We sell toys under our own brand and have them made under contract. For next season we want a foldable camera quadcopter for teenagers: out of a school bag, up in the living room or a calm garden, with the picture on a phone. Plan on 100,000 a year at no more than $14 out of the factory, without handset. The factory is a general toy maker with a toolroom, plastics, metalworking and electronics assembly, and the usual suppliers of motors, fasteners, castings, springs and cells.

Folded, it must fit a 140 x 120 x 70 mm pouch; loose parts can go in the side pocket. Open and flying, keep it within 330 x 270 mm, and under 130 g. I want 6 minutes in the air from one 3.7 V lithium cell, at about 20 W, since our shipping approval covers single cells. Each rotor should pull 0.5 N flat out. The battery must come out without tools and charge in under three hours from the 5 V micro-USB lead we already pack with other toys.

One camera looks ahead and can be set by hand to at least 40 degrees down; a second looks straight down. It should notice a wall ahead or to either side, and work with our 2.4 GHz handset. Kids will fly it into things, so something other than a blade should meet the wall first, an arm that gets hit should give rather than break, and a parent should be able to change a blade at home with household tools. In a hard landing, reckon with 4 N on a foot.

## Design

**1. What the brief comes down to**

- Energy: 20 W from 3.7 V is 5.4 A. Six minutes of that takes 0.54 Ah, so I choose a 600 mAh cell, 8 x 25 x 41 mm.
- Weight: I budget 100 g, but the pieces come to about 119 g. That is 1.17 N, or 0.29 N per rotor in hover.
- Landing: 4 N on a front foot acts 74 mm from the arm's hinge, so the hinge sees 296 N·mm. Full thrust gives only 0.5 x 70 = 35 N·mm.

**2. Large, slow rotors**

Hover power rises as the rotor shrinks: half the diameter needs twice the ideal power. I therefore take 109 mm rotors. Their centres stand 131 mm apart lengthwise, which leaves 22 mm between discs and makes the aircraft 240 mm long over the spinning blades.

A 109 mm disc lifting 0.29 N needs about 1.05 W in theory. At half that efficiency it takes 2.1 W, or 2.8 mN·m at an assumed 7,100 rpm.

**3. A geared brushed motor, lying down**

A 7 x 20 mm coreless motor with a fast winding runs at 60,000 rpm on 3.7 V, so it gives about 0.59 mN·m per ampere.

- Direct drive would take 2.8 / 0.59 = 4.7 A per motor, 19 A in all. The budget is 5.4 A.
- Brushless motors would do it directly, but need four three-phase controllers. I judge them too dear for $14.
- A 4:1 reduction brings the torque current to 1.2 A; I allow 1.6 A with losses. The motor needs only about 2.4 V in hover, so the controller's pulses draw 1.6 x 2.4 / 3.7 = 1.0 A per motor from the cell.

A standing 20 mm can won't fit the 16 mm high pod. The motor lies in the arm instead, and a 9-tooth pinion drives a 36-tooth crown gear. Narrow saddles and six slots each above and below let the downwash pass the can.

The rotor shaft runs in two oil-filled bronze bushes. Thrust lifts its collar against the upper bush's flange, and that contact sets the gear mesh. The controller limits each motor to 2.7 A. That gives 2.7 x 0.59 x 4 = 6.4 mN·m at the rotor, or about 5.0 after losses. A 50,000 rpm winding held to 2 A would stop at 4.5 mN·m, or about 0.47 N of thrust. For 0.5 N it would also want about 3.9 V, which only a fresh cell gives.

**4. Getting into the pouch**

Each arm swings 116 degrees about a vertical hinge: front arms rearward, rear arms forward. With all four at one level they would run into each other, since the arms are 70 mm long and their hinges only 55 mm apart. Laying them side by side would add at least an arm's width, 9 mm, on each side. That is 18 mm, and the pouch leaves only 120 - 104 = 16.

So the rear arms sit 23.5 mm lower and fold under the front ones, with 2.5 mm between rotor and arm. The price is two arm shapes, each in two hands: four arm moulds and four cover moulds.

One-piece propellers laid lengthwise would make the packet about 193 mm long. Each blade therefore turns on its own 2.4 mm pin. Spin throws it straight, and a knock swings it back.

**5. A hinge that gives in a crash**

Lower body and canopy each carry a 3.8 mm post, and the arm's eyes are 4.0 mm. The screw that closes the body runs through both posts, so four of the six body screws also tie the hinges together.

The pocket's walls are the stops. A springy tongue on the canopy presses on bumps on the arm's root in both positions. I estimate 25 mN·m of hold, against at most 5.0 mN·m of rotor reaction. A harder hit from ahead folds a front arm, and one from behind folds a rear arm. Hits from the side press an arm against its open stop.

**6. Keeping blades off the wall**

A clip-on polypropylene guard runs under each rotor and rises to a bar 13 mm beyond the blade tip. A short bar across the arm's end would leave the discs 13 to 15 mm ahead of the guards at front and rear. The bar therefore runs on round the disc, 67 degrees to each side, and two stays carry it where a wall ahead or behind meets it. That adds about 5 g to the aircraft and 7% to its hover power.

A full ring would cover every direction, but costs more mass and is bulky to carry once it is off. The disc so stays open toward the body, and fingers can still reach a blade there, as they can from above and below. That hazard is unsolved: before release the guard needs bars on all these sides, or the blade's blow must be shown to be harmless.

**7. Cameras and wall sensing**

The front camera sits in a drum under the nose, behind the line of the chin. Two rubber rings give the friction, and lugs stop it level and at 45 degrees down. The second camera hangs from the video board and looks through the belly plate, whose slots cool that board.

Three infrared diodes look forward and to each side. Their receivers share a small board with the nose lights, behind one smoked polycarbonate strip.

**8. The battery as a cartridge**

The pack slides in from the tail and latches; pinching its tab against the lid's lip frees it. Two ribs underneath stop it entering upside down. Charger and micro-USB socket sit in the pack's nose, so a spare can charge while the other flies. At 0.3 A, 0.6 Ah takes two hours plus the final taper.

Peak current is 4 x 2.7 A plus about 0.3 A for electronics, so at most 11.1 A in all. Contacts for 10 A would fall short, so the battery has 12 A ones with 1.3 mm pins.

**9. Materials and processes at 100,000 a year**

- Shells, arms, covers, drum and battery case: injection-moulded ABS, mostly 1.0 to 1.2 mm thick. Walls need draft, and openings where mould halves meet lean 3 degrees.
- Guards and blades: moulded polypropylene, because they must bend and recover.
- Pinion, hub and blade clip: moulded nylon 6. Crown gear: acetal.
- Rotor shafts: cold-headed 304 stainless wire. Heading makes the collar without turning 400,000 shafts a year.
- Flight, light and charge boards: FR4 with placed components.
- Bought: motors, bushes, cell, cameras, video board, diodes, connectors, switch, rubber rings, a foam pad and 42 tapping screws.

Guards, gears, shafts, hubs and clips are the same at all four corners.

**10. Wires through a folding arm**

Two leads run inside each arm and leave close to the hinge axis, where folding moves them least. Motor plugs have two poles; the signal plugs have three, four and six, so no signal lead fits another's socket. The video and sensor leads have loops so they can be plugged in while the body is open.

**11. Assembly**

1. Build the camera drum. Fit it and the video board to the belly plate, then screw that to the lower body.
2. Screw in the battery bay and flight board. Add button, light board and strip.
3. For each arm: press in the upper bush, press gear on shaft, and push the shaft through from below.
4. Lay the blades in their clip, screw on the hub, and press the rotor on with the shaft's lower end on an anvil.
5. Fit the motor with its pinion, then the arm cover and the pod cover with the lower bush.
6. Seat the arms and plug in the leads. Fit window and diodes to the canopy, connect them, lower the canopy and drive six screws from below.
7. Slide in the battery, clip on the guards, then calibrate and hover.

For service, one hub screw releases both blades. The guards pull off by hand.

**12. Check against the brief**

- Folded size: met, about 120 x 104 x 61 mm with guards off, for a pouch of 140 x 120 x 70. Each guard is about 126 x 73 x 21 mm; how four of them lie in the side pocket is to be tried.
- Open size: met, about 302 x 267 mm of the 330 x 270 allowed, over the guards, which reach past the spinning blades.
- Mass: expected, at an estimated 119 g against 130 g, though over my own 100 g budget. To be weighed.
- Six minutes, one cell, 20 W: 0.6 Ah / 5.4 A gives 6.7 minutes to empty. The margin is thin; to be tested.
- 0.5 N per rotor: not shown. It needs 2.8 x 0.5 / 0.29 = 4.8 mN·m against 5.0, which takes 2.7 x 4.8 / 5.0 = 2.6 A. The motor then turns at about 37,300 rpm and wants 3.7 x 37,300 / 60,000 + 2.6 x 0.38 = 3.3 V. A cell that sags to 3.4 V leaves only 0.1 V for leads, contacts, shunt and transistor. They may well take more, so 0.5 N may need a fuller cell. Their drop has to be worked out, and if it is over 0.1 V, leads, shunt and transistor of lower resistance must go in. The thrust is to be tested.
- Tool-free battery, micro-USB: met. Charging under three hours: expected; the taper is to be timed.
- Camera: met, 45 degrees down where 40 are asked, with a second view straight down.
- Picture on a phone: provided for by the Wi-Fi video board; its range beside the 2.4 GHz handset is to be tested.
- Wall sensing and handset link: provided for; range and pairing to be tested.
- Wall before blade: met from the sides, front and rear, where the guards' bars stand 13 mm outside the discs. How far a hard hit bends a bar toward the blades is to be tested.
- Arm gives when hit: partly missed. The detent lets front arms give to a hit from ahead and rear arms to one from behind, which is to be tested; from the side or the other way, the stops take the blow. The open stops must become springs that let an arm swing on and return; their stiffness has to be worked out against the arm's strength.
- Blade change: one screw, but it takes a small precision cross-head screwdriver. Whether that counts as a household tool is for you to say; if not, one must go in the box.
- 4 N on a foot: to be tested, with 296 N·mm at the front hinge as the case to watch.
- $14: not costed. Brushed motors, shared corner parts and moulded gears serve it, but parts, moulds and assembly time have to be priced before tooling.

Other trade-offs: hinge play lets a rotor rock by about 1 mm, which uses part of the 2.5 mm folding gap. With an empty cell at about 3.0 V, the charger turns (5 - 3.0) x 0.3 = 0.6 W into heat inside a closed pack, so its temperature needs a test. The charge board reads a thermistor on the cell and must stop charging if the cell gets too warm. There is no stop button on the aircraft; the handset cuts the motors. A cut-off for a lost radio link isn't specified yet, and the controller must have one.

The model that follows still has rigid arm stops and open guards. They hold up the release, as arms could break and blades could hit fingers.

design.py (build123d, millimetres) builds the pieces and their assembly, and ends with product, the parts list, where each made piece names the folder of its shop programs. Its other words: bodies: what moves as one, the first standing still; joins: how the copies of a body hold; joints: a tree, each at 0 in the pose drawn; stops: copies that meet at the end of a range; couples: gears, screws, belts and cables; followers: pushed along until they touch; cables: drawn only; order: each copy with the way it comes from, and how far; show: about six seconds of the product at work; limbs: a latch, tab or flap that bends as part of its piece; yearly: how many are made in a year; spec: the ratings, loads, sizes and flows of such a product; drives: what moves each axis; balances: it walks, flies, swims or balances. Part 1 of 3:

FILE: design.py
"""Folding camera quadcopter: moulded shells, four folding arms with geared brushed drives, two cameras."""

import functools
import math
from collections import namedtuple

from build123d import *


SIDES = (1, -1)  # left, right; the nose points to -y
DRAFT, SHUT_OFF = 1.0, 3.0  # of walls; of the edges of openings, where the halves of the mould meet
WALL, CANOPY_WALL = 1.15, 1.2  # body shells and the covers of arms and pods
THIN = 1.0  # arms and inner pieces
CORNER_R, THIN_R = 0.6, 0.5  # inside corners of the shells, and of the thin pieces
CUT, KEEP = Mode.SUBTRACT, Mode.INTERSECT

# Tapping screws
SMALL_SCREW, SMALL_PILOT, SMALL_CLEAR, SMALL_SINK, SMALL_BOSS = 1.4, 1.1, 1.6, 2.9, 3.2
BODY_SCREW, BODY_PILOT, BODY_CLEAR, BODY_SINK, BODY_BOSS = 1.7, 1.35, 1.9, 3.5, 3.8

# Canopy. Flank rows: y, half width, apex, widest line, fullness. Spine: y, z on the centre plane.
FLANK_ROWS = [
    (-70, 8.8, 49, 28, 2.1), (-60, 14.2, 55, 28, 2.1), (-50, 18.5, 60, 28, 2.15), (-40, 20.3, 62.5, 27, 2.2),
    (-30, 20.5, 63, 25, 2.25), (-20, 20.3, 62, 22, 2.3), (-10, 20, 59.5, 18, 2.4), (0, 19.7, 56.5, 14, 2.45),
    (10, 19.4, 53, 12, 2.5), (20, 19, 49.5, 12, 2.55), (30, 18.3, 45, 12, 2.65), (40, 17.4, 40.5, 12, 2.8),
    (50, 16.3, 36, 12, 2.9),
]
SPINE = [(-68, 24), (-67.5, 33), (-65.5, 41.5), (-60.5, 49.5), (-54, 55.3), (-46, 59.2), (-37, 61), (-25, 60.8), (-11, 58.1), (5, 53), (20, 46.8), (36, 39.7), (52, 32.3)]
SPINE_HALF, SPINE_CROWN, CREASE_R = 22, 6, 3
TAIL_Y, TAIL_BEVEL = 45, [(44.7, 31), (40, 43)]
SEAM_FRONT, SEAM_REAR = 33.3, 15.5
SEAM = [(-90, SEAM_FRONT), (-20, SEAM_FRONT), (-13, 27.4), (-1, 26.8), (2, 25.8), (3.5, 23.5), (4.5, 17.5), (6.5, SEAM_REAR), (70, SEAM_REAR)]
FRONT_SHOULDER = [(12, -47.3), (27.4, -43), (27.4, -21.5), (15, -8.8), (12, -8.8)]
FRONT_ROOF, FRONT_FLOOR, ROOF_SLOPE, FLOOR_SLOPE, SHOULDER_R, SHOULDER_EDGE = 41.5, 30, 16, 12, (3, 2), 0.9
REAR_SHOULDER = [(10, -4.8), (30, 19.7), (30, 33.5), (10, 44)]
REAR_ROOF, REAR_BEVEL, REAR_CORNER = 23.6, 2.4, 4
HOOD_SEAM = [(-56, 50.5), (-49, 44.5), (-45, 44.3), (-38, 46.8), (-30, 48.6), (-20, 48), (-8, 43), (0, 39), (3, 40.5), (4.8, 47), (5, 56)]
GROOVE_W, GROOVE_DEEP, HOOD_HALF = 0.45, 0.2, 10.5
BROW = (-51, 51.3)  # foot of the forehead window
BROW_TILT, BROW_HALF, BROW_FLARE, BROW_LONG, BROW_EYE, BROW_FAN = 50, 4.5, 12, 9.6, 5.2, 20.5
BROW_PROUD, BROW_RIBS, BROW_SEAT = 0.2, 11, 2.6  # the seat holds the diode level, that far behind the face
BROW_POCKET = (2, 1.5, 0.45)  # under the window's foot, for the stub of its gate: half wide, long, deep
EYE, EYE_D, EYE_HOLE, EYE_RING, EYE_X = (-3.5, 30), 3.0, 3.1, 5.2, 20.2  # flank sensors: y, z
BUTTON_Y, BUTTON_SIZE, BUTTON_COLLAR = 13.5, (8.2, 6.6), 45
BUTTON_CAP, BUTTON_STEM, BUTTON_SOCKET = 2.2, 4.2, 3  # its hollow stem is pressed on the plunger of the switch
BUTTON_LUG = (4.5, 0.6, BUTTON_COLLAR - 0.2)  # two lugs under the canopy's collar keep it in: reach, half thick, top
SCOOP, SCOOP_DEEP, SCOOP_VENTS = [(7, 21), (5.5, 39), (-5.5, 39), (-7, 21)], 1.3, (24.5, 27.5, 30.5)
SPINE_FALL = 23.8  # slope of the spine behind the button

# Lower body. Flank at the front seam, from the nose's corner to the tail: x, y, tumblehome in degrees.
NOSE_Y = -67.4
HULL = [(10.4, -66.2, 3), (14, -60, 3), (18.2, -50, 3.5), (19.9, -40, 4), (20, -25, 3.5), (19.7, 0, 1), (19.5, 15, 0), (18.6, 30, 0), (16.8, TAIL_Y, 0)]
BELLY_Z, BILGE, CHEST_Y, RISE_Y, TAIL_Z = 5, 2.5, -39.5, 31, 11
LIP_Z, VAULT_Z, VAULT_Y = 31.8, 28.4, -58.5
CHEEK, CHEEK_FOOT = [(-47.5, 23.3), (-42.2, 19.9)], 14
FIN_X, FIN_Y, FIN = 15, 23.5, [(BELLY_Z + 0.4, 16, 5.6), (4.4, 13, 3.4), (3.2, 11.3, 2.7), (0, 7.8, 2.1)]  # level, long, thick
ROSETTE_Y, ROSETTE_R, ROSETTE_SLOT, ROSETTE_SLOTS = -61.3, 1.7, (1.6, 0.8), 6  # vent under the nose
SHOULDER_SCREW = (21.3, -39.6)
RAIL_X, RAIL_W = 11.8, 1.4

# Belly plate
PLATE = [(14.6, -41), (14.6, 3.5), (10.2, 3.5), (9, 7), (4, 9.5), (4, 14)]
PLATE_TOP, RIBBON_TOP, PLATE_SCREW, PLATE_SEAT = 13, 14.6, (RAIL_X, -1.4), 7.3
PLATE_SUNK = 0.25  # the foot of its front wall, on whose lean the mould parts
VENT_W, VENT_PITCH, LONG_VENTS = 1.2, 2.4, [(-17, -2), (-35, -30.5)]
SIDE_VENTS = [(12.8, -16.4, -10, 1.7), (12.8, -27.5, -21.5, 1.7), (10.4, -12.4, -8.3, VENT_W), (10.4, -19.8, -15.7, VENT_W), (10.4, -26.5, -22.5, VENT_W), (11.2, -34.5, -30, VENT_W)]
DOWN_EYE_Y, DOWN_EYE_Z = -23.7, 3.4

# Light strip
STRIP_TOP, STRIP_END, STRIP_PEG = 36, -46, (13, -52)

# Camera drum, about its tilt axis: x, radius
TILT_AT, TILT_RANGE = (0, -50.3, 19.3), 45
JOURNAL_D, JOURNAL_X, FORK_R = 7.5, (8.8, 11.2), 6.2
RING_X, RING_BORE, RING_CORD = 10, 6, 1  # an O-ring on each journal keeps the tilt
RING_GROOVE = [(RING_X - 0.7, JOURNAL_D / 2), (RING_X - 0.65, RING_BORE / 2), (RING_X + 0.65, RING_BORE / 2), (RING_X + 0.7, JOURNAL_D / 2)]
DRUM = [(6.2, 6.9), (6.4, 6.4), (6.9, 6.4), (7, 7.2), (8.4, 7.2), (8.6, JOURNAL_D / 2), *RING_GROOVE, (11.4, JOURNAL_D / 2), (11.6, 5.6), (13.1, 5.6), (13.3, 4.9), (15, 4.7)]
DRUM_ROOM = [(5.8, 5.85), (6, 5.3), (7.3, 5.3), (7.5, 1.8), (12.6, 1.8), (12.7, 3.7), (14.3, 3.6), (15, 1.8)]
DRUM_END, DRUM_PEG_X = 16.5, 13.9
BARREL_D, BARREL_Y, LENS_D = 12.6, -11.4, 6.5
LUG = (7.05, 8.35, 2.4, 8.4)  # tilt stop: from x, to x, thick, high
FORK_SCREW, FORK_BACK = (13.2, -42), CHEST_Y - 0.4
MODULE, MODULE_BASE, MODULE_LONG = 7, 2.4, 6.4

# Arms, about the rotor axis: x outward, z = 0 at the top of the hub
Arm = namedtuple("Arm", "hinge hub_z angle pivot kink step fold tongue")
FRONT = Arm(hinge=(22.5, -27.5), hub_z=51, angle=-30.5, pivot=(-70, 3), kink=-60, step=-45.5, fold=116, tongue=(9.3, 1.7))
REAR = Arm(hinge=(24, 27.5), hub_z=27.5, angle=28, pivot=(-70, -5.5), kink=-58, step=-43, fold=-116, tongue=(12, 2.4))
ARM_HALF, ARM_TOP, ARM_BOTTOM, ROOT_TOP, ROOT_BOTTOM = 4.65, -9.3, -21, -11.5, -18  # the rear hubs fold under the front arms with 2.5 clear
RAMP_X, RAMP_RUN, STEP_RUN, RAMP_SKEW, ARM_EDGE = -49.5, 3.5, 5, 33, 1.1
ARM_VENTS, ARM_VENT_Y, ARM_VENT = (-12, -17.2, -22.4), 2, (3.5, 1.5)
POD_R, POD_TOP, POD_SEAM, POD_BOTTOM = 9.1, -6.5, -18, -22.5
EAR, EAR_D, EAR_FOOT = (-9.8, 6.6), 3.7, -20.3
FLARE = [(-17, 4.3), (-10.5, 5.2), (-5, 7.3)]  # the arm's side sweeps into the pod
POD_LUGS, LUG_TOP, LUG_RIB = (-42, 42), -12, (9.3, 1.2, 1.9)  # two ribs on each lug: radius, half pitch, diameter
SNAP_HALF, SNAP_BARB, SNAP_HEAD, SNAP_PLAY = 1.2, 0.55, 1.3, 0.15  # the pod cover's hooks rise behind the lugs and catch on top of them
SNAP_ROOM = 0.25  # between barb and lug once the cover is seated, so that every hook clicks in
SNAP_CATCH = LUG_TOP + SNAP_ROOM
POD_FLOOR, COVER_LUG = POD_BOTTOM + WALL, (-10.2, -7.4, 1.9)  # the arm cover's end lies on the pod's floor: from x, to x, half wide
COVER_SCREWS = [(-32.5, -16.3), (-59, -16.7)]  # x, level of the head
LEG_TOP, LEG_FOOT = (4.8, 3.3, 6.2), (4, 2.1, 3.6)  # x, half along, half across
STOP_WALL, STOP_PLAY = 2.5, 0.03  # the doubled wall, from the arm's centre line; the arm's play at its stops
POST_D, POST_PLAY, POST_LOW, POST_LEAD, SEAT_D, SEAT_DEEP = 3.8, 0.2, 2.5, 0.45, 5.6, 1.2  # hinge posts
ROOT_GAP = 0.1  # above and below the root, right across its pocket, which keeps the arm level
DETENT_AT, DETENT_LEAD, DETENT_RISE, DETENT_R, DETENT_GAP = 207, 10, 0.65, 0.9, 0.1  # at either stop the ridge is drawn 0.3 into its bump, and presses the arm home
TONGUE_WIDE, TONGUE_TIP, BUMP_HIGH = 6, 1, 1.2  # the detent's tongue tapers from the arm's (free length, root) to its tip

# Drive: a 7 x 20 coreless motor lies in the arm, with pinion and crown gear, 4 to 1
MOTOR_D, MOTOR_LONG, MOTOR_X, MOTOR_Z, MOTOR_SHAFT, MOTOR_NOSE = 7, 20, -9.4, -15.5, 1.0, 5
CRADLES, SADDLE = (-14.6, -26.5), 1.2  # narrow saddles let the downwash run from the upper vents along the can, round its ends and out below
GEAR_MODULE, PINION_TEETH, CROWN_TEETH, PRESSURE, SHIFT, BACKLASH, TIP_CLEAR = 0.3, 9, 36, 20, 0.3, 0.1, 0.12
PINION_TIP, PINION_ROOT, PINION_LONG, PINION_X = 1.72, 1.1, 3.7, -7.3
CROWN_IN, CROWN_OUT, CROWN_BACK, CROWN_HUB = 5.2, 6, -11.9, (3.6, -17.6)
SHAFT_D, SHAFT_TOP, SHAFT_BOTTOM, SHAFT_EDGE, GRIP = 1.48, -6.3, -20.9, 0.15, 0.04
GEAR_SEAT, HUB_SEAT, COLLAR_D, COLLAR_TOP = 1.7, 1.3, 2.8, -11.4  # the gear stops on the collar; the hub's seat passes the bush, knurl and all
BUSH_BORE, BUSH_D, BUSH_LONG, BUSH_FLANGE, BUSH_BOSS = 1.52, 3, 2.5, (4, 0.5), 5
END_PLAY, COLLAR_GAP = 0.2, 0.04  # of the upper bush between collar and hub; the running rotor lifts its collar to the flange, which sets the mesh
UPPER_BUSH, LOWER_BUSH = COLLAR_TOP + COLLAR_GAP, -18  # faces of the flanges
HUB_FOOT = COLLAR_TOP + BUSH_LONG + END_PLAY
POD_WELL = UPPER_BUSH + BUSH_LONG - 0.16
KNURLS = [(CROWN_HUB[1] + 0.6, CROWN_BACK - 0.8), (HUB_FOOT + 0.3, SHAFT_TOP - 0.3)]  # under the gear and the rotor's hub

# Rotor
HUB_LONG, HUB_WIDE, HUB_POST, HUB_FLOOR = 18.6, 7, 4.2, 0.6
CLIP_THICK, CLIP_RIB, CLIP_SEAT, CLIP_BOSS = 1.6, 0.7, -1.2, -2
PIN_X, PIN_D, EYE_TOP, EYE_BOTTOM, BLADE_PLAY = 6, 2.4, -1.7, -3.6, 0.1
# Blade rows from its pin: x, leading edge y and z, trailing edge y and z, thickness
BLADE_ROWS = [
    (1.5, 2.6, -2.55, -2.6, -2.75, 1.1), (6.2, 5.1, -2, -5.2, -4.1, 1.2), (10.9, 5.9, -1.6, -7.3, -5.8, 1.2), (15.6, 5.7, -1.65, -7, -5.85, 1.15),
    (20.3, 5.4, -1.7, -6.4, -5.5, 1.1), (25, 5, -1.8, -5.8, -5.15, 1.05), (29.7, 4.7, -1.9, -5.2, -4.85, 1), (34.4, 4.3, -2, -4.6, -4.5, 1),
    (39.1, 4, -2.1, -4.1, -4.25, 0.95), (43.8, 3.6, -2.2, -3.5, -4, 0.9), (48.5, 3.3, -2.3, -3, -3.75, 0.9),
]
BLADE_EDGE, BLADE_CAMBER, BLADE_PAD, TIP_R = 0.7, 0.04, 8.3, 1.6

# Guard
GUARD_TOP, GUARD_BOTTOM, GUARD_RAIL, GUARD_GAP = -18.8, -22.2, 2.2, 0.1
GUARD_UPPER = [(39, GUARD_TOP), (47, -17.2), (56, -11.2), (62.4, -4.8), (64.3, -1)]
GUARD_LOWER = [(42, GUARD_BOTTOM), (51.4, -19.6), (59.5, -13.4), (65.5, -5.3), (67.5, -1)]
GUARD_TIP_HALF, GUARD_BAR_HALF, GUARD_BAR_X = 9.6, 6, 62.8
GUARD_RIM = (66, 68, 2.6, 26)  # the bar runs on round the disc: inner and outer radius, high, x of its ends
GUARD_STAY = (66, 6, 13.6, 1.7)  # two stays carry it from the rails: angle, distance from the rotor's axis, start, thick
GUARD_TAB, TAB_TOP, TAB_LIP = [(9.6, 4), (16, 2.6)], -15.3, 0.6  # x, half wide
HOOK_ROOT, HOOK_END, HOOK_LIFT = 7, -5.4, 6  # the rails' ends snap round the pod
BARB, BARB_LOW = [(-1.3, 9.2), (-2.3, 8.25), (-3.4, 8.25), (HOOK_END, 9.3)], -20.4  # catch face, land and lead-in: about 10 N pull a guard off
GUARD_INNER = GUARD_TIP_HALF - GUARD_RAIL + 0.2
PRONG_Y, PRONG, PRONG_LOW, PRONG_TIP, PRONG_LEAD, YOKE = 3.45, 1.8, POD_FLOOR + 0.05, -1.2, 0.6, 1.3  # the prongs reach past the bush's boss, against twisting
PRONG_MIDDLE = (POD_FLOOR + POD_SEAM) / 2

# Battery and its bay
CELL, CELL_Y = (25, 41, 8), -4
PACK_HALF, PACK_FRONT, PACK_Z, PACK_TOP = 13.7, -15, 14.2, 24.6
PACK_KEY = (9.9, 11.1, 1.2)  # two ribs under the pack run between the rails, and meet the lintel if it is turned over: from x, to x, high
CATCH_HALF, CATCH_ROOT, CATCH_BARB, CATCH_END, CATCH_Z, CATCH_TOP = 6.5, 33.5, 0.7, 52, PACK_Z - 0.6, PACK_Z + 0.6
CATCH_GAP = CATCH_HALF + 1.4  # half the opening over the catch, at the rim
CATCH_PLAY, GRIP_RIBS, GRIP_RIB = 0.6, (47.5, 49.5, 51.5), (1, 0.5)  # the barb passes the wall by its play; the catch's tab is pinched against the lid's lip
POWER_PLUG, POWER_PITCH, POWER_Z = (9, 4), 4, 19.4
POWER_PIN, POWER_SOCKET, POWER_LEAD = (1.3, 3.6), (4.6, 4), 0.5  # across, long; long, high; funnel round each hole
BAY_FRONT, BAY_REAR, BAY_FOOT, BAY_EARS, BAY_KEY = -20.2, 27, 11.5, [(17.4, 14), (15, -22.6)], (24.5, 1.2)  # key: y and height of the ribs that its walls straddle
BAY_HALF, BAY_ROOF = PACK_HALF + 0.4, PACK_TOP + 0.2

# Boards
BOARD_Z, BOARD_THICK, BOARD_HALF, BOARD_Y, BOARD_CORNER = 29.4, 0.8, 13.5, (-34, 27), 1.5
BOARD_HOLES = [(s * 10.6, y) for y in (-17.5, BUTTON_Y) for s in SIDES]
Header = namedtuple("Header", "pitch ends deep high plug amps")
MOTOR_HEADER, SIGNAL_HEADER = Header(2.5, 5, 3.8, 6, 8, 3), Header(1.25, 3, 3.2, 4.2, 5.4, 1)  # JST EH, Molex PicoBlade
HEADERS = {2: MOTOR_HEADER, 3: SIGNAL_HEADER, 4: SIGNAL_HEADER, 6: SIGNAL_HEADER}
VOLTS, MOTOR_AMPS = 3.7, 2.7  # the controller holds each motor to this current
SOCKETS = {  # x, y, poles, turn; each signal lead has its own number of poles, so that none fits another's socket
    "front left": (10.4, -24, 2, 270), "front right": (-10.4, -24, 2, 90), "rear left": (10.4, 21.5, 2, 270), "rear right": (-10.4, 21.5, 2, 90),
    "light": (1.25, -30.7, 4, 0), "video": (9.1, -30.7, 3, 0), "sensors": (-7.85, -30.7, 6, 0),
}
SWITCH, SWITCH_HIGH, SWITCH_STEM, SWITCH_TRAVEL = (4.5, 4.5, 3), 7, 2.4, 0.25
BARO_AT, RADIO_AERIAL = (-9.5, 3.6), (12, 5.6)
VIDEO_Z, VIDEO_SIZE, VIDEO_Y = DOWN_EYE_Z + 0.4 + MODULE_LONG, (23, 30, 0.8), -21
VIDEO_HOLES, VIDEO_SOCKET = [(s * 8.3, y) for y in (-33, -8.5) for s in SIDES], (7.7, -26)
LAMP_BOARD, LAMP_Y, LAMP_Z, LAMP_X = (23, 7.5, 0.8), -56.5, 31.5, 5.1
LAMP_WIRES = [(1.8 * k - 2.7, 2.6) for k in range(4)]
CHARGER, CHARGER_Y = (25, 9.3, 0.8), -9.2  # in the pack's nose
CHARGER_TOP = POWER_Z - POWER_SOCKET[1] / 2
CELL_WIRES, CHARGE_LAMP = [(POWER_PITCH / 2, -8.8), (-POWER_PITCH / 2, -8.8), (-4.6, -7.6)], (-8.5, -12.2)  # plus, minus, thermistor
USB, USB_MOUTH, USB_X = (7.5, 5, 2.5), (6.9, 3.5, 1.85), 13.2  # micro-USB B: wide, deep, high; x of its face


# Sketches and drafted features that the pieces share

def lean(height, angle=DRAFT):
    return abs(height) * math.tan(math.radians(angle))


def turned(point, angle, about=(0, 0)):
    c, s = math.cos(math.radians(angle)), math.sin(math.radians(angle))
    x, y = point[0] - about[0], point[1] - about[1]
    return about[0] + c * x - s * y, about[1] + s * x + c * y


def polar(radius, angle, about=(0, 0)):
    return turned((about[0] + radius, about[1]), angle, about)


def rect(x0, x1, y0, y1):
    return [(x0, y0), (x1, y0), (x1, y1), (x0, y1)]


def handed(points, side):
    return [(side * x, y) for x, y in points]


def both(point):
    return [(side * point[0], point[1]) for side in SIDES]


def whole(half):
    return half + handed(half, -1)[::-1]


def shifted(points, by, closed=False):
    """A chain of points moved to its left, with mitred corners."""
    chain = [Vector(*p) for p in points]
    ways = [(b - a).normalized() for a, b in zip(chain, chain[1:] + chain[:closed])]
    pairs = zip([ways[-1] if closed else ways[0], *ways], ways + [ways[-1]] * (not closed))
    return [(p.X - by * (a + b).Y / (1 + a.dot(b)), p.Y + by * (a + b).X / (1 + a.dot(b))) for p, (a, b) in zip(chain, pairs)]


def inset(points, by):
    area = sum(a[0] * b[1] - b[0] * a[1] for a, b in zip(points, points[1:] + points[:1]))
    return shifted(points, by if area > 0 else -by, closed=True)


def plan(points, z):
    return Face(Wire.make_polygon([(x, y, z) for x, y in points]))


def elevation(points, x):
    return Face(Wire.make_polygon([(x, y, z) for y, z in points]))


def rounded(face, radius):
    return face.fillet_2d(radius, face.vertices()) if radius else face


def block(points, z0, z1, mode=Mode.ADD, draft=DRAFT):
    """A plan drawn from z0 to z1, where the draft has narrowed it."""
    loft([plan(points, z0), plan(inset(points, lean(z1 - z0, draft)), z1)], ruled=True, mode=mode)


def across(points, half=60, mode=Mode.ADD):
    """A side view (y, z) drawn right across."""
    extrude(elevation(points, -half), amount=2 * half, dir=(1, 0, 0), mode=mode)


def along_x(sections, mode=Mode.ADD):
    """A bar through rectangles (x, y0, y1, z0, z1)."""
    loft([elevation(rect(*sides), x) for x, *sides in sections], ruled=True, mode=mode)


def posts(spots, d, z0, z1, mode=Mode.ADD, draft=0.6):
    """Round bosses, pins or cored holes of diameter d at z0, narrower at z1."""
    with Locations(*[Plane((x, y, z0), z_dir=(0, 0, z1 - z0)) for x, y in spots]):
        if draft:
            Cone(d / 2, d / 2 - lean(z1 - z0, draft), abs(z1 - z0), align=(Align.CENTER, Align.CENTER, Align.MIN), mode=mode)
        else:
            Cylinder(d / 2, abs(z1 - z0), align=(Align.CENTER, Align.CENTER, Align.MIN), mode=mode)


def holes(spots, d, z0, z1):
    posts(spots, d, z0, z1, CUT, draft=0)


def lead_in(spots, d, z, way, size=0.3):
    """A chamfer at the mouth of holes that run from z along way."""
    posts(spots, d + 2 * size, z, z + way * (size + 0.05), CUT, draft=45)


def pointed(spots, d, z0, z1, size):
    """Posts with a chamfered end at z1."""
    shoulder = z1 - math.copysign(size, z1 - z0)
    posts(spots, d, z0, shoulder)
    posts(spots, d - 2 * lean(shoulder - z0, 0.6), shoulder, z1, draft=45)


def ridges(room):
    """The sharp edges that stand out of a room: the inside corners of the walls round it."""
    sides = {}
    for face in room.faces():
        for edge in face.edges():
            sides.setdefault(edge, []).append((face.normal_at(edge @ 0.5), edge % 0.5))
    turn = lambda one, other: one[0].get_signed_angle(other[0], one[1])
    return ShapeList(edge for edge, pair in sides.items() if len(pair) == 2 and turn(*pair) > 30)


# Arms

def hand(arm):
    """1 if the arm folds toward its own +y."""
    return 1 if arm.fold > 0 else -1


def in_body(arm, point, fold=0):
    """A point of the left arm's plan, in the body's plan."""
    x, y = turned((point[0] - arm.pivot[0], point[1] - arm.pivot[1]), arm.angle + fold)
    return arm.hinge[0] + x, arm.hinge[1] + y


def arm_half(z):
    return ARM_HALF - lean(z - ARM_BOTTOM)


def arm_edge(arm, offset):
    """The line beside the arm's cranked centre line, from the pod to the hinge."""
    return shifted([(-5, 0), (arm.kink, 0), arm.pivot], -offset)


def arm_plan(arm, half, z):
    one, other = ([Vector(x, y, z) for x, y in arm_edge(arm, s * half)] for s in SIDES)
    end = Vector(*arm.pivot, z) + (one[2] - one[1]).normalized() * half
    chain = one[::-1] + other
    return Face(Wire([*(Edge.make_line(a, b) for a, b in zip(chain, chain[1:])), Edge.make_three_point_arc(other[2], end, one[2])]))


def ramp(arm, x, run, outer, inner, far, mode):
    """All between the level far and a face that steps, on a skew line, from outer to inner."""
    section = Face(Wire.make_polygon([(u, -70, z) for u, z in [(90, outer), (0, outer), (-run, inner), (-60, inner), (-60, far), (90, far)]]))
    place = Location((x, 0, 0), (0, 0, -hand(arm) * RAMP_SKEW))
    extrude(section.moved(place), amount=140, dir=(*turned((0, 1), -hand(arm) * RAMP_SKEW), 0), mode=mode)


def arm_underside(arm, lift=0, mode=CUT, far=-45):
    ramp(arm, arm.step + lift * 0.4, STEP_RUN, ARM_BOTTOM + lift, ROOT_BOTTOM + lift, far, mode)


def arm_beam(arm, wall):
    with BuildPart() as beam:
        top = ARM_TOP - wall
        loft([arm_plan(arm, arm_half(z) - wall, z) for z in (ARM_BOTTOM - 2 * wall, top)], ruled=True)
        if not wall:
            fillet([e for e in beam.edges().group_by(Axis.Z)[-1] if e.length > 30], ARM_EDGE)
        ramp(arm, RAMP_X + wall * 0.35, RAMP_RUN, top + 2, ROOT_TOP - wall, 5, CUT)
    return beam.part


def lead_window(arm):
    """The gap in the hinge barrel where the motor's leads leave"""
    neck = math.degrees(math.atan2(-arm.pivot[1], arm.kink - arm.pivot[0]))
    return [polar(r, neck + hand(arm) * a, arm.pivot) for r, a in ((3, 95), (6, 95), (6, 118), (6, 140), (3, 140))]


def stop_wall(arm):
    """The plan of the doubled wall, from where the neck meets its open stop to behind the hinge"""
    side = -hand(arm)
    inner, outer = ([Vector(*p) for p in arm_edge(arm, side * offset)[1:]] for offset in (STOP_WALL, ARM_HALF))
    ends = [b + (b - a) * 0.3 for a, b in (inner, outer)]
    return [(arm.kink + 9, side * (ARM_HALF - THIN + 0.3)), *((p.X, p.Y) for p in (inner[0], *ends, outer[0])), (arm.kink + 9, side * ARM_HALF)]


def detent_angle(arm, back=0):
    """Where the tongue stands round the hinge, in the body's plan."""
    return hand(arm) * (DETENT_AT - back)


def flare(side):
    """The blend of the arm's side into the pod, rounded over like the arm's edge."""
    def section(z, step):
        curve = [Vector(x, side * (y - step), z) for x, y in FLARE]
        inner = [curve[-1], Vector(curve[-1].X, side * 2, z), Vector(curve[0].X, side * 2, z), curve[0]]
        return Face(Wire([Edge.make_three_point_arc(*curve), *(Edge.make_line(a, b) for a, b in zip(inner, inner[1:]))]))

    with BuildPart() as blend:
        loft([section(POD_SEAM, 0), section(ARM_TOP - 0.05, lean(ARM_TOP - POD_SEAM))], ruled=True)
        fillet(blend.edges().group_by(Axis.Z)[-1].sort_by(lambda e: side * e.center().Y)[-1], ARM_EDGE)
    return blend.part


def snap_ways(mode):
    """The ways behind the pod's lugs for the cover's hooks"""
    for angle in POD_LUGS:
        way = rect(POD_R - 2, POD_R + SNAP_PLAY, -SNAP_HALF - 0.1, SNAP_HALF + 0.1)
        block([turned(p, angle) for p in way], POD_SEAM, SNAP_CATCH + SNAP_HEAD + 0.1, mode, draft=0.6)


@functools.cache
def arm_shell(arm):
    seat, well = UPPER_BUSH + BUSH_FLANGE[1], POD_WELL
    with BuildPart() as saddles:
        for x in CRADLES:
            block(rect(x - 0.55, x + 0.55, -SADDLE, SADDLE), ARM_TOP, MOTOR_Z + 2.3)
        with Locations(Location((MOTOR_X - MOTOR_LONG / 2, 0, MOTOR_Z), (0, 90, 0))):
            Cylinder(MOTOR_D / 2 + 0.03, MOTOR_LONG, mode=CUT)
    with BuildPart() as room:
        add(arm_beam(arm, THIN))
        fillet([e for e in ridges(room.part) if (e @ 0.5).Z > MOTOR_Z and (e @ 0.5).X < MOTOR_X], THIN_R)
        with BuildSketch(Plane.XZ) as pod:
            Polygon((2.55, seat), (2.6, -10.1), (3.5, -9.7), (3.6, -8.3), (6.1, -8.3), (7.9, -10.6), (8.15, ARM_BOTTOM - 2), (0, ARM_BOTTOM - 2), (0, seat), align=None)
            fillet([*pod.vertices().group_by(Axis.Y)[-1], pod.vertices().sort_by(Axis.X)[-2]], THIN_R)
        revolve(axis=Axis.Z)
        add(saddles.part, mode=CUT)
        block(rect(MOTOR_X + 0.05, MOTOR_X + 1.1, -SADDLE, SADDLE), ARM_TOP, MOTOR_Z + 2.2, CUT)
        block(rect(COVER_SCREWS[0][0] + 1, MOTOR_X - MOTOR_LONG - 0.05, -0.6, 0.6), ARM_TOP, MOTOR_Z + 1, CUT)
        block(stop_wall(arm), ARM_TOP, ROOT_BOTTOM + WALL + 0.1, CUT, draft=0.6)
        posts([arm.pivot], POST_D + POST_PLAY + 2.2, ROOT_BOTTOM, ROOT_TOP - THIN)
        x, level = COVER_SCREWS[1]
        posts([(x, 0)], SMALL_SINK + 2.3, ROOT_BOTTOM, level + THIN + 0.05)
        block(rect(x - 0.8, x + 0.8, 0, -hand(arm) * ARM_HALF), ARM_TOP, level + THIN + 0.05, CUT)
        for x, level in COVER_SCREWS:
            posts([(x, 0)], SMALL_BOSS + 0.1, ARM_TOP, level + THIN, CUT)
    with BuildPart() as shell:
        add(arm_beam(arm, 0))
        arm_underside(arm)
        holes([(0, 0)], 2 * POD_R + 0.2, POD_SEAM, ARM_BOTTOM - 1)
        with BuildSketch(Plane.XZ):
            with BuildLine():
                Polyline((8.95, -10.6), (POD_R, POD_SEAM), (0, POD_SEAM), (0, well), (2.5, well), (2.55, -7.3), (5.2, -7.3), (5.6, POD_TOP), (6.1, POD_TOP))
                ThreePointArc((6.1, POD_TOP), (7.25, -7.2), (7.8, -8.5))
                ThreePointArc((7.8, -8.5), (8.6, -9.3), (8.95, -10.6))
            make_face()
        revolve(axis=Axis.Z)
        for angle in POD_LUGS:
            radius, half, d = LUG_RIB
            posts([turned((radius, s * half), angle) for s in SIDES], d, POD_SEAM, LUG_TOP)
            block([turned(p, angle) for p in rect(POD_R - 0.5, radius + 0.7, -half, half)], POD_SEAM, LUG_TOP, draft=0.6)
        for s in SIDES:
            add(flare(s))
            posts([(EAR[0], s * EAR[1])], 3, POD_SEAM, ROOT_TOP - 0.3)
            block(rect(EAR[0] - 1.1, EAR[0] + 1.1, s * 4, s * EAR[1]), POD_SEAM, ROOT_TOP - 0.6)
        clicks = [detent_angle(arm, back) - arm.angle for back in (DETENT_LEAD, abs(arm.fold) - DETENT_LEAD)]  # open and folded
        bumps = [polar(arm_half(ROOT_BOTTOM) + DETENT_RISE - DETENT_R, angle, arm.pivot) for angle in clicks]
        posts(bumps, 2 * DETENT_R, ROOT_BOTTOM, ROOT_BOTTOM + BUMP_HIGH, draft=0)
        posts(bumps, 2 * DETENT_R, ROOT_BOTTOM + BUMP_HIGH, ROOT_BOTTOM + BUMP_HIGH + 1, draft=35)  # leads the tongue on as the canopy closes
        add(room.part, mode=CUT)
        snap_ways(CUT)
        with BuildSketch(Plane.XY.offset(ARM_TOP)):
            with Locations(*[(x, s * ARM_VENT_Y) for x in ARM_VENTS for s in SIDES]):
                RectangleRounded(*ARM_VENT, 0.5)
        extrude(amount=-THIN - 0.01, mode=CUT)
        holes([(0, 0)], BUSH_D - GRIP, seat, well)
        lead_in([(0, 0)], BUSH_D - GRIP, seat, 1, 0.2)
        holes([(EAR[0], s * EAR[1]) for s in SIDES], SMALL_PILOT, POD_SEAM, POD_SEAM + 4.6)
        for x, level in COVER_SCREWS:
            holes([(x, 0)], SMALL_PILOT, level, level + 4.5)
        holes([arm.pivot], POST_D + POST_PLAY, ROOT_TOP - 2, ROOT_TOP + 1)
        lead_in([arm.pivot], POST_D + POST_PLAY, ROOT_TOP, -1)
        block(lead_window(arm), ROOT_BOTTOM - 1, ROOT_TOP - THIN, CUT, SHUT_OFF)
    return shell.part


@functools.cache
def arm_cover(arm):
    with BuildPart() as cover:
        extrude(arm_plan(arm, arm_half(ROOT_BOTTOM + WALL) - THIN - 0.05, ARM_BOTTOM - 1), amount=8, dir=(0, 0, 1))
        arm_underside(arm)
        arm_underside(arm, WALL, KEEP)
        holes([(0, 0)], 2 * POD_R + 0.2, ARM_BOTTOM - 1, POD_SEAM)
        block(rect(*COVER_LUG[:2], -COVER_LUG[2], COVER_LUG[2]), POD_FLOOR + 0.05, ARM_BOTTOM + WALL, draft=0)
        for x in CRADLES:
            block(rect(x - 0.55, x + 0.55, -SADDLE, SADDLE), ARM_BOTTOM + WALL, MOTOR_Z - 2.3)
        with Locations(Location((MOTOR_X - MOTOR_LONG / 2, 0, MOTOR_Z), (0, 90, 0))):
            Cylinder(MOTOR_D / 2 + 0.03, MOTOR_LONG, mode=CUT)
        for (x, level), bottom in zip(COVER_SCREWS, (ARM_BOTTOM, ROOT_BOTTOM)):
            posts([(x, 0)], SMALL_SINK + 2.1, bottom + WALL, level + THIN)
            posts([(x, 0)], SMALL_SINK + 0.1, bottom, level, CUT)
            holes([(x, 0)], SMALL_CLEAR, level, level + THIN)
        with BuildSketch(Plane.XY.offset(ARM_BOTTOM)):
            with Locations(*[(x, s * (ARM_VENT_Y - 0.55)) for x in ARM_VENTS for s in SIDES]):
                RectangleRounded(*ARM_VENT, 0.5)
        extrude(amount=WALL, mode=CUT)
        posts([arm.pivot], POST_D + POST_PLAY + 2, ROOT_BOTTOM + WALL, ROOT_BOTTOM + 2.2, draft=0)
        holes([arm.pivot], POST_D + POST_PLAY, ROOT_BOTTOM, ROOT_TOP)
        lead_in([arm.pivot], POST_D + POST_PLAY, ROOT_BOTTOM, 1)
    return cover.part


def other_hand(piece):
    with BuildPart() as mirrored:
        add(piece)
        mirror(about=Plane.XZ, mode=Mode.REPLACE)
    return mirrored.part


def make_front_left_arm():
    return arm_shell(FRONT)


def make_front_right_arm():
    return other_hand(arm_shell(FRONT))


def make_rear_left_arm():
    return arm_shell(REAR)


def make_rear_right_arm():
    return other_hand(arm_shell(REAR))


def make_front_left_arm_cover():
    return arm_cover(FRONT)


def make_front_right_arm_cover():
    return other_hand(arm_cover(FRONT))


def make_rear_left_arm_cover():
    return arm_cover(REAR)


def make_rear_right_arm_cover():
    return other_hand(arm_cover(REAR))


def leg(wall):
    with BuildPart() as peg:
        for (x, along, wide), z in ((LEG_TOP, POD_BOTTOM + 0.8 + wall), (LEG_FOOT, wall - FRONT.hub_z)):
            with BuildSketch(Plane((x, 0, z))):
                Ellipse(along - wall, wide - wall)
        loft(ruled=True)
        if not wall:
            fillet(peg.edges().sort_by(Axis.Z)[0], 0.8)
    return peg.part


def pod_notches(mode):
    """Notches in the pod cover for the arm cover's lug and the guard's prongs and barbs"""
    block(rect(-POD_R - 1, COVER_LUG[1] - 0.1, -COVER_LUG[2] - 0.1, COVER_LUG[2] + 0.1), POD_FLOOR, POD_SEAM, mode, -SHUT_OFF)
    heel, toe = ((x + 0.03, y - 0.05) for x, y in BARB[:2])
    for s in SIDES:
        way = s * (PRONG_Y - PRONG / 2 - 0.05), s * (PRONG_Y + PRONG / 2 + 0.05)
        block(rect(PRONG_TIP - 0.05, POD_R / 2, *way), POD_FLOOR, POD_SEAM, mode, -0.6)
        block(rect(POD_R / 2, POD_R + 1, *way), POD_FLOOR, POD_SEAM, mode, -SHUT_OFF)
        block([(x, s * y) for x, y in (heel, toe, (HOOK_END, toe[1]), (HOOK_END, heel[1]))], BARB_LOW - 0.1, POD_SEAM, mode, draft=0)


def snap_hook():
    """One of the pod cover's hooks, standing on its rim at +x"""
    face, tip, top = POD_R + lean(SNAP_CATCH - POD_SEAM, 0.6), POD_R + SNAP_BARB, SNAP_CATCH + SNAP_HEAD
    with BuildPart() as hook:
        with BuildSketch(Plane.XZ):
            Polygon((POD_R - THIN, POD_SEAM), (POD_R, POD_SEAM), (face, SNAP_CATCH), (tip, SNAP_CATCH), (tip, SNAP_CATCH + 0.2), (POD_R - 0.2, top), (POD_R - THIN + 0.1, top), align=None)
        extrude(amount=SNAP_HALF, both=True)
        block(rect(POD_R - 2, POD_R + 2, -SNAP_HALF, SNAP_HALF), POD_SEAM, top, KEEP, SHUT_OFF)
    return hook.part


@functools.cache
def make_pod_cover():
    floor, seat = POD_FLOOR, LOWER_BUSH - BUSH_FLANGE[1]
    with BuildPart() as cup:
        posts([(0, 0)], 2 * POD_R, POD_SEAM, POD_BOTTOM, draft=DRAFT)
        fillet(cup.edges().sort_by(Axis.Z)[0], 1.1)
        for s in SIDES:
            posts([(EAR[0], s * EAR[1])], EAR_D, POD_SEAM, EAR_FOOT, draft=DRAFT)
            block([(EAR[0], s * 5), (-6.2, s * 5), (-5.6, s * 6.3), (EAR[0], s * 7.6)], POD_SEAM, EAR_FOOT)
        posts([(0, 0)], 2 * (POD_R - WALL), POD_SEAM, floor, CUT, draft=DRAFT)
        for angle in (-106, 106):  # ribs that locate the cover and back the barbs' notches
            block([turned(p, angle) for p in rect(6.8, 8, -1.3, 1.3)], floor, POD_SEAM + 1.2)
        for s in SIDES:  # guides and stops for the prongs' ends
            block(rect(PRONG_TIP - 1.35, 2, s * (PRONG_Y - 0.2), s * (PRONG_Y + PRONG / 2 + 1.35)), floor, seat)
        with PolarLocations(0, 2, POD_LUGS[0], POD_LUGS[1] - POD_LUGS[0], endpoint=True):
            add(snap_hook())
        posts([(0, 0)], BUSH_BOSS - 0.04, floor, seat)
        holes([(0, 0)], BUSH_D - GRIP, floor, seat)
        lead_in([(0, 0)], BUSH_D - GRIP, seat, -1, 0.2)
        holes([(EAR[0], s * EAR[1]) for s in SIDES], SMALL_CLEAR, POD_BOTTOM, POD_SEAM)
        pod_notches(CUT)
    return cup.part


def make_pod_cover_with_leg():
    with BuildPart() as foot:
        add(make_pod_cover())
        add(leg(0).split(Plane.XY.offset(POD_BOTTOM + 0.75), Keep.BOTTOM))
        add(leg(THIN + 0.2), mode=CUT)
    return foot.part


def guard_side(half, top=None):
    """The guard's side view; with top, all that lies under the guard up to that level."""
    with BuildSketch(Plane.XZ.offset(half)) as side:
        with BuildLine():
            Spline(*GUARD_LOWER, tangents=((1, 0), (0.4, 1)))
            if top is None:
                Spline(*GUARD_UPPER, tangents=((1, 0), (0.45, 1)))
                Polyline(GUARD_UPPER[0], (HOOK_END, GUARD_TOP), (HOOK_END, GUARD_BOTTOM), GUARD_LOWER[0])
                Line(GUARD_UPPER[-1], GUARD_LOWER[-1])
            else:
                Polyline(GUARD_LOWER[0], (-half, GUARD_BOTTOM), (-half, top), (120, top), (120, GUARD_LOWER[-1][1]), GUARD_LOWER[-1])
        make_face()
    return side.sketch


def under_guard_bar(mode):
    block(rect(GUARD_BAR_X - 3, 70, -GUARD_INNER, GUARD_INNER), GUARD_LOWER[2][1], GUARD_LOWER[-1][1] - 3.6, mode, SHUT_OFF)


def tab_plan(grow=0):
    (x0, root), (x1, tip) = GUARD_TAB
    return [(x0, -root - grow), (x1 + grow, -tip - grow), (x1 + grow, tip + grow), (x0, root + grow)]


def make_guard():
    bore, tip, top = POD_R + GUARD_GAP, GUARD_LOWER[-1], POD_SEAM - 0.05
    root, front, half = bore + GUARD_RAIL, bore + YOKE, PRONG_Y + PRONG / 2
    with BuildPart() as yoke:
        loft([plan(rect(HOOK_ROOT, front + step, step - half, half - step), z) for z, step in ((GUARD_BOTTOM, 0), (TAB_TOP, lean(TAB_TOP - GUARD_BOTTOM, 0.6)))], ruled=True)
        block([(HOOK_ROOT, -bore - 0.5), (HOOK_ROOT + 2.4, -bore - 0.5), (front, -half), (front, half), (HOOK_ROOT + 2.4, bore + 0.5), (HOOK_ROOT, bore + 0.5)], GUARD_BOTTOM, GUARD_TOP, draft=0.6)
        holes([(0, 0)], 2 * bore, GUARD_BOTTOM, PRONG_MIDDLE)
        posts([(0, 0)], 2 * bore, PRONG_MIDDLE, TAB_TOP, CUT, draft=-0.6)
        block(tab_plan(), TAB_TOP - 1.2, TAB_TOP)
        x, lip = GUARD_TAB[1]
        block(rect(x - 1.2, x - 0.05, 0.05 - lip, lip - 0.05), TAB_TOP, TAB_TOP + TAB_LIP, draft=15)
    with BuildPart() as rim:
        inner, outer, high, end = GUARD_RIM
        posts([(0, 0)], 2 * outer, tip[1] - high, tip[1])
        posts([(0, 0)], 2 * inner, tip[1] - high, tip[1], CUT, draft=-0.6)
        block(rect(end, 70, -70, 70), tip[1] - high, tip[1], KEEP, draft=0)
    with BuildPart() as stay:
        angle, aside, start, thick = GUARD_STAY
        extrude(guard_side(thick), amount=-2 * thick)
        block(rect(start, 70, -thick / 2, thick / 2), GUARD_BOTTOM, 0, KEEP, draft=0.6)
    with BuildPart() as guard:
        extrude(guard_side(15), amount=-30)
        outline = [(HOOK_END - 1, root - 1.2), (-1, root), (2, root), (69, GUARD_TIP_HALF)]
        block(outline + [(x, -y) for x, y in outline[::-1]], GUARD_BOTTOM, 0, KEEP, draft=0.6)
        for s in SIDES:
            extrude(elevation([(s * GUARD_BAR_HALF, tip[1]), (s * (GUARD_BAR_HALF + 6), tip[1] - 7.4), (s * 14, tip[1])], 55), amount=15, dir=(1, 0, 0), mode=CUT)
        window = [(HOOK_END - 1, bore), (2, bore), (GUARD_BAR_X - 2, GUARD_INNER), (GUARD_BAR_X, GUARD_INNER - 2.2)]
        block(window + [(x, -y) for x, y in window[::-1]], GUARD_BOTTOM, 0, CUT, draft=-0.6)
        under_guard_bar(CUT)
        add(yoke.part)
        add(rim.part)
        for s in SIDES:
            add(Rot(0, 0, s * angle) * Pos(0, -s * aside, 0) * stay.part)
        for s in SIDES:
            sides = (s * PRONG_Y - PRONG / 2, s * PRONG_Y + PRONG / 2, PRONG_LOW, top)
            point = [side + way * PRONG_LEAD for side, way in zip(sides, 2 * SIDES)]
            along_x([(PRONG_TIP, *point), (PRONG_TIP + 2 * PRONG_LEAD, *sides), (bore + 0.2, *sides)])
            barb = [*BARB, (HOOK_END, bore + 1), (BARB[0][0], bore + 1)]
            block([(x, s * y) for x, y in barb], BARB_LOW, top, draft=0)
    return guard.part


# Drive

def make_motor():
    with BuildPart() as can:
        Cylinder(MOTOR_D / 2, MOTOR_LONG, align=(Align.CENTER, Align.CENTER, Align.MAX))
        chamfer(can.edges().sort_by(Axis.Z)[-1], 0.3)
        posts([(0, 0)], 2.6, 0, 0.5, draft=0)
        holes([(0, 0)], MOTOR_SHAFT + 0.04, 1, 1 - MOTOR_LONG)
    return can.part


def make_motor_shaft():
    with BuildPart() as shaft:
        posts([(0, 0)], MOTOR_SHAFT, 1.05 - MOTOR_LONG, MOTOR_NOSE, draft=0)  # its end is knurled under the pinion, drawn plain
        chamfer(shaft.edges().sort_by(Axis.Z)[-1], 0.1)
    return shaft.part


def involute(radius):
    """Pressure angle and half the pinion tooth's angle at a radius."""
    pitch, alpha = GEAR_MODULE * PINION_TEETH / 2, math.radians(PRESSURE)
    angle = math.acos(min(pitch * math.cos(alpha) / radius, 1))
    thick = GEAR_MODULE * (math.pi / 2 + 2 * SHIFT * math.tan(alpha))
    return angle, thick / (2 * pitch) + math.tan(alpha) - alpha - math.tan(angle) + angle


def make_pinion():
    base = GEAR_MODULE * PINION_TEETH / 2 * math.cos(math.radians(PRESSURE))
    radii = (base, (2 * base + PINION_TIP) / 3, PINION_TIP)
    with BuildPart() as pinion:
        with BuildSketch():
            with BuildLine():
                for k in range(PINION_TEETH):
                    at, step = 360 * k / PINION_TEETH, 360 / PINION_TEETH
                    rise, fall = ([polar(r, at + s * math.degrees(involute(r)[1])) for r in radii] for s in (-1, 1))
                    foot = math.degrees(involute(base)[1])
                    ThreePointArc(*rise)
                    Line(rise[2], fall[2])
                    ThreePointArc(*fall)
                    Polyline(fall[0], polar(PINION_ROOT, at + foot), polar(PINION_ROOT, at + step - foot), polar(base, at + step - foot))
            make_face()
        extrude(amount=PINION_LONG)
        holes([(0, 0)], MOTOR_SHAFT - GRIP, 0, MOTOR_X + MOTOR_NOSE - PINION_X)  # blind: it stops on the shaft's end
        lead_in([(0, 0)], MOTOR_SHAFT - GRIP, 0, 1, 0.2)
    return pinion.part


def crown_tooth(radius):
    """At each radius a crown tooth is the rack that the pinion rolls on there."""
    rolling = radius * PINION_TEETH / CROWN_TEETH
    angle, half_angle = involute(rolling)
    half = rolling * (math.pi / PINION_TEETH - half_angle) - BACKLASH / 2
    levels = (PINION_ROOT + 0.1, PINION_TIP + TIP_CLEAR)
    edge = [(half + (level - rolling) * math.tan(angle), MOTOR_Z + level) for level in levels]
    return elevation(whole(edge + [(edge[1][0], edge[1][1] + 0.1)]), radius)


def make_crown_gear():
    root, (hub_d, hub_bottom) = MOTOR_Z + PINION_TIP + TIP_CLEAR, CROWN_HUB
    with BuildPart() as tooth:
        loft([crown_tooth(CROWN_IN), crown_tooth(CROWN_OUT)], ruled=True)
    with BuildPart() as gear:
        posts([(0, 0)], 2 * CROWN_OUT + 0.1, CROWN_BACK, root, draft=0)
        holes([(0, 0)], 2 * CROWN_IN - 0.1, CROWN_BACK - THIN, root)
        posts([(0, 0)], hub_d, CROWN_BACK, hub_bottom)
        with BuildSketch(Plane.XY.offset(CROWN_BACK)):
            Circle(CROWN_IN - 0.7)
            Circle(hub_d / 2 + 0.7, mode=CUT)
            with PolarLocations(CROWN_IN / 2, 5):
                Rectangle(CROWN_IN, 1.3, mode=CUT)
        extrude(amount=-THIN, mode=CUT)
        with PolarLocations(0, CROWN_TEETH, start_angle=180 / CROWN_TEETH):
            add(tooth.part)
        holes([(0, 0)], GEAR_SEAT - GRIP, CROWN_BACK, hub_bottom)
        lead_in([(0, 0)], GEAR_SEAT - GRIP, CROWN_BACK, -1, 0.2)
    return gear.part


def shaft_profile():
    """Radius and level, from below: lower journal, gear seat, collar, upper journal, hub seat."""
    journal, gear, hub, edge = SHAFT_D / 2, GEAR_SEAT / 2, HUB_SEAT / 2, SHAFT_EDGE
    return [(0, SHAFT_BOTTOM), (journal - edge, SHAFT_BOTTOM), (journal, SHAFT_BOTTOM + edge), (journal, CROWN_HUB[1]), (gear, CROWN_HUB[1] + 0.3),
            (gear, CROWN_BACK), (COLLAR_D / 2, CROWN_BACK), (COLLAR_D / 2, COLLAR_TOP), (journal, COLLAR_TOP),
            (journal, HUB_FOOT - 0.1), (hub, HUB_FOOT + 0.1), (hub, SHAFT_TOP - edge), (hub - edge, SHAFT_TOP), (0, SHAFT_TOP)]


def make_rotor_shaft():
    with BuildPart() as shaft:
        with BuildSketch(Plane.XZ):
            Polygon(*shaft_profile(), align=None)
        revolve(axis=Axis.Z)
    return shaft.part


def make_bush():
    """Stands on its flange."""
    with BuildPart() as bush:
        posts([(0, 0)], BUSH_D, 0, BUSH_LONG, draft=0)
        chamfer(bush.edges().sort_by(Axis.Z)[-1], 0.1)
        posts([(0, 0)], BUSH_FLANGE[0], 0, BUSH_FLANGE[1], draft=0)
        holes([(0, 0)], BUSH_BORE, 0, BUSH_LONG)
        lead_in([(0, 0)], BUSH_BORE, 0, 1, 0.15)
    return bush.part


# Rotor

def make_hub():
    top = EYE_BOTTOM - BLADE_PLAY
    with BuildPart() as hub:
        with BuildSketch(Plane.XY.offset(top)):
            SlotOverall(HUB_LONG, HUB_WIDE)
        extrude(amount=-1.1)
        fillet(hub.edges().group_by(Axis.Z)[0], 0.4)
        posts([(0, 0)], HUB_POST, top, CLIP_BOSS, draft=0)
        posts([(0, 0)], HUB_POST, top - 1, HUB_FOOT)
        holes(both((PIN_X, 0)), PIN_D + 0.06, top, top - 2)
        lead_in(both((PIN_X, 0)), PIN_D + 0.06, top, -1, 0.2)
        holes([(0, 0)], SMALL_PILOT, 0, SHAFT_TOP + HUB_FLOOR)
        holes([(0, 0)], HUB_SEAT - GRIP, SHAFT_TOP, HUB_FOOT)  # blind: it stops on the shaft's end
        lead_in([(0, 0)], HUB_SEAT - GRIP, HUB_FOOT, 1, 0.2)
    return hub.part


def make_blade_clip():
    """Its two pins carry the blades and key it to the hub, so that no torque reaches its screw."""
    with BuildPart() as clip:
        with BuildSketch():
            SlotOverall(HUB_LONG, HUB_WIDE)
        extrude(amount=-CLIP_THICK)
        with BuildSketch():
            SlotOverall(HUB_LONG - 1.8, HUB_WIDE - 1.8)
            Rectangle(HUB_LONG, 0.9, mode=CUT)
            with Locations(*both((PIN_X - 0.4, 0))):
                Rectangle(0.9, HUB_WIDE, mode=CUT)
            Circle(SMALL_SINK / 2 + 0.9, mode=CUT)
        extrude(amount=-CLIP_RIB, mode=CUT)
        posts([(0, 0)], HUB_POST + 0.4, -CLIP_THICK, CLIP_BOSS, draft=0)
        holes([(0, 0)], SMALL_SINK, 0, CLIP_SEAT)
        posts(both((PIN_X, 0)), PIN_D, -CLIP_THICK, EYE_BOTTOM - 1.1, draft=0)
        chamfer(clip.edges().group_by(Axis.Z)[0], 0.3)
        holes([(0, 0)], SMALL_CLEAR, 0, CLIP_BOSS)
    return clip.part


def blade_camber(x, chord):
    return BLADE_CAMBER * chord * min(x / 10, 1)

def blade_section(x, lead_y, lead_z, trail_y, trail_z, thick):
    lead, trail = Vector(x, lead_y, lead_z), Vector(x, trail_y, trail_z)
    middle = (lead + trail) / 2 + Vector(0, 0, blade_camber(x, lead_y - trail_y))
    faces = [[lead + Vector(0, 0, s * BLADE_EDGE / 2), middle + Vector(0, 0, s * thick / 2), trail + Vector(0, 0, s * BLADE_EDGE / 2)] for s in SIDES]
    top, bottom = (Edge.make_spline(points, parameters=[0, 1, 2]) for points in (faces[0], faces[1][::-1]))
    return Face(Wire([top, Edge.make_line(faces[0][2], faces[1][2]), bottom, Edge.make_line(faces[1][0], faces[0][0])]))


@functools.cache
def make_blade_a():
    """The blade of an anticlockwise rotor."""
    x, lead, _, trail, _, _ = BLADE_ROWS[-1]
    with BuildPart() as blade:
        loft([blade_section(*row) for row in BLADE_ROWS])
        with BuildSketch():
            with BuildLine():
                tip = [(x - TIP_R - 0.4, lead + 0.4), (x - 0.5, lead - TIP_R + 0.6), (x - 0.1, (lead + trail) / 2), (x - 0.5, trail + TIP_R - 0.6), (x - TIP_R - 0.4, trail - 0.5)]
                Spline(*tip)
                Polyline(tip[-1], (x + 1, trail - 1), (x + 1, lead + 1), tip[0])
            make_face()
        extrude(amount=-8, mode=CUT)
        with BuildSketch(Plane.XY.offset(EYE_BOTTOM)):
            with Locations((BLADE_PAD / 4, 0)):
                Ellipse(BLADE_PAD * 0.75, HUB_WIDE / 2 - 0.4)
            with Locations((-1.5, 0)):
                Rectangle(5, 8, align=(Align.MAX, Align.CENTER), mode=CUT)
            Circle(HUB_WIDE / 2 - 0.1)
        extrude(amount=EYE_TOP - EYE_BOTTOM)
        holes([(0, 0)], PIN_D + 0.2, EYE_TOP, EYE_BOTTOM)
    return blade.part


def make_blade_b():
    return other_hand(make_blade_a())


# Canopy

def flank_section(y, half, apex, widest, n):
    turns = [math.pi * k / 14 for k in range(15)]
    points = []
    for t in turns:  # a superellipse that leans in from its widest line by the draft
        r = (abs(math.cos(t)) ** n + abs(math.sin(t)) ** n) ** (-1 / n)
        rise = r * math.sin(t) * (apex - widest)
        points.append(Vector(r * math.cos(t) * (half - lean(rise)), y, widest + rise))
    ways = [Vector(-lean(1), 0, s) for s in SIDES]
    return Face(Wire([Edge.make_spline(points, ways), Edge.make_line(points[-1], points[0])]))


def spine_section(x, sink):
    points = [Vector(x, y, z) for y, z in shifted(SPINE, -sink)]
    corners = [points[-1], Vector(x, points[-1].Y, 0), Vector(x, points[0].Y, 0), points[0]]
    return Face(Wire([Edge.make_spline(points, parameters=[k for k in spine_run()]), *(Edge.make_line(a, b) for a, b in zip(corners, corners[1:]))]))


def spine_run():
    return [sum(math.dist(a, b) for a, b in zip(SPINE[:k], SPINE[1 : k + 1])) for k in range(len(SPINE))]


@functools.cache
def dome(wall):
    """The canopy's bare form, or the room under a wall."""
    sections = []
    for k, (y, half, apex, widest, n) in enumerate(FLANK_ROWS):
        a, b = FLANK_ROWS[max(k - 1, 0)], FLANK_ROWS[min(k + 1, len(FLANK_ROWS) - 1)]
        wide, high = (wall * math.hypot(1, (b[i] - a[i]) / (b[0] - a[0])) for i in (1, 2))
        sections.append(flank_section(y, half - wide, apex - high, widest - wall / 2, n))
    with BuildPart() as form:
        loft(sections)
        loft([spine_section(x, wall + SPINE_CROWN * (x / SPINE_HALF) ** 2) for x in (-SPINE_HALF, 0, SPINE_HALF)], mode=KEEP)
        crease = [e for e in form.edges() if 4 < abs(e.position_at(0.5).X) < 14 and e.position_at(0.5).Z > 45 and e.length > 60]
        fillet(crease, CREASE_R - wall)
        tail = shifted([(TAIL_Y + lean(SEAM_REAR), 0), *TAIL_BEVEL], wall)
        across([*tail, (60, 45), (60, 0)], mode=CUT)
    return form.part


def front_shoulder(side, wall, way):
    """The front shoulder above (way 1) or below (way -1) the seam."""
    level, edge = (FRONT_ROOF if way > 0 else FRONT_FLOOR) - way * wall * 1.04, FRONT_SHOULDER[1][0]
    with BuildPart() as shoulder:
        block(inset(FRONT_SHOULDER, wall - lean(9)), SEAM_FRONT - way * 9, SEAM_FRONT + way * 16)
        split(bisect_by=Plane((edge, 0, level), z_dir=(lean(1, ROOF_SLOPE if way > 0 else FLOOR_SLOPE), 0, way)), keep=Keep.BOTTOM)
        rim = shoulder.faces().sort_by(Axis.Z)[-1 if way > 0 else 0].edges()
        fillet(rim.sort_by(Axis.Y)[0], SHOULDER_R[way < 0] - wall)
        if not wall:
            outer = shoulder.faces().sort_by(Axis.X)[-1].edges()
            fillet([e for e in outer.sort_by(Axis.Y)[:-1] if way * (e.center().Z - SEAM_FRONT) > -8], SHOULDER_EDGE)
        if side < 0:
            mirror(about=Plane.YZ, mode=Mode.REPLACE)
    return shoulder.part


def rear_shoulder(side, wall, levels):
    """The rear shoulder through levels of (z, step inward)."""
    plans = [plan(inset(handed(REAR_SHOULDER, side), wall + step), z) for z, step in levels]
    with BuildPart() as shoulder:
        loft([face.fillet_2d(REAR_CORNER - wall, face.vertices().sort_by(lambda v: abs(v.X))[2:]) for face in plans], ruled=True)
        if wall == CANOPY_WALL:
            fillet([e for level in shoulder.edges().group_by(Axis.Z)[2::2] for e in level.sort_by(lambda e: abs(e.center().X))[1:]], CORNER_R)
    return shoulder.part


def brow_plane(sink=0):
    up = turned((1, 0), BROW_TILT)
    return Plane((0, *BROW), x_dir=(1, 0, 0), z_dir=(0, -up[1], up[0])).offset(-sink)


def brow_eye():
    """The middle of the forehead's eye, on the window's face."""
    return brow_plane(-BROW_PROUD).from_local_coords((0, BROW_EYE, 0))


def brow_recess(wall):
    """The hollow in the forehead, down to the seat of its window."""
    seat = brow_plane(THIN + wall).origin
    foot, rise = BROW[1] - wall, 14
    y = seat.Y + (foot - seat.Z) / lean(1, BROW_TILT)
    half, flare = BROW_HALF + wall, lean(rise, BROW_FLARE + 3)
    plans = [plan([(-half - 1.2, -66), (half + 1.2, -66), (half, y), (-half, y)], foot),
             plan([(-half - flare - 1.2, -66), (half + flare + 1.2, -66), (half + flare, y + rise / lean(1, BROW_TILT)), (-half - flare, y + rise / lean(1, BROW_TILT))], foot + rise)]
    loft([rounded(face, wall) for face in plans], ruled=True, mode=CUT)


def back_plane(y, sink=0):
    """The plane that touches the spine behind the crown."""
    (y0, z0), normal = SPINE[10], turned((0, 1), -SPINE_FALL)
    return Plane((0, y, z0 - (y - y0) * lean(1, SPINE_FALL)), x_dir=(1, 0, 0), z_dir=(0, *normal)).offset(-sink)
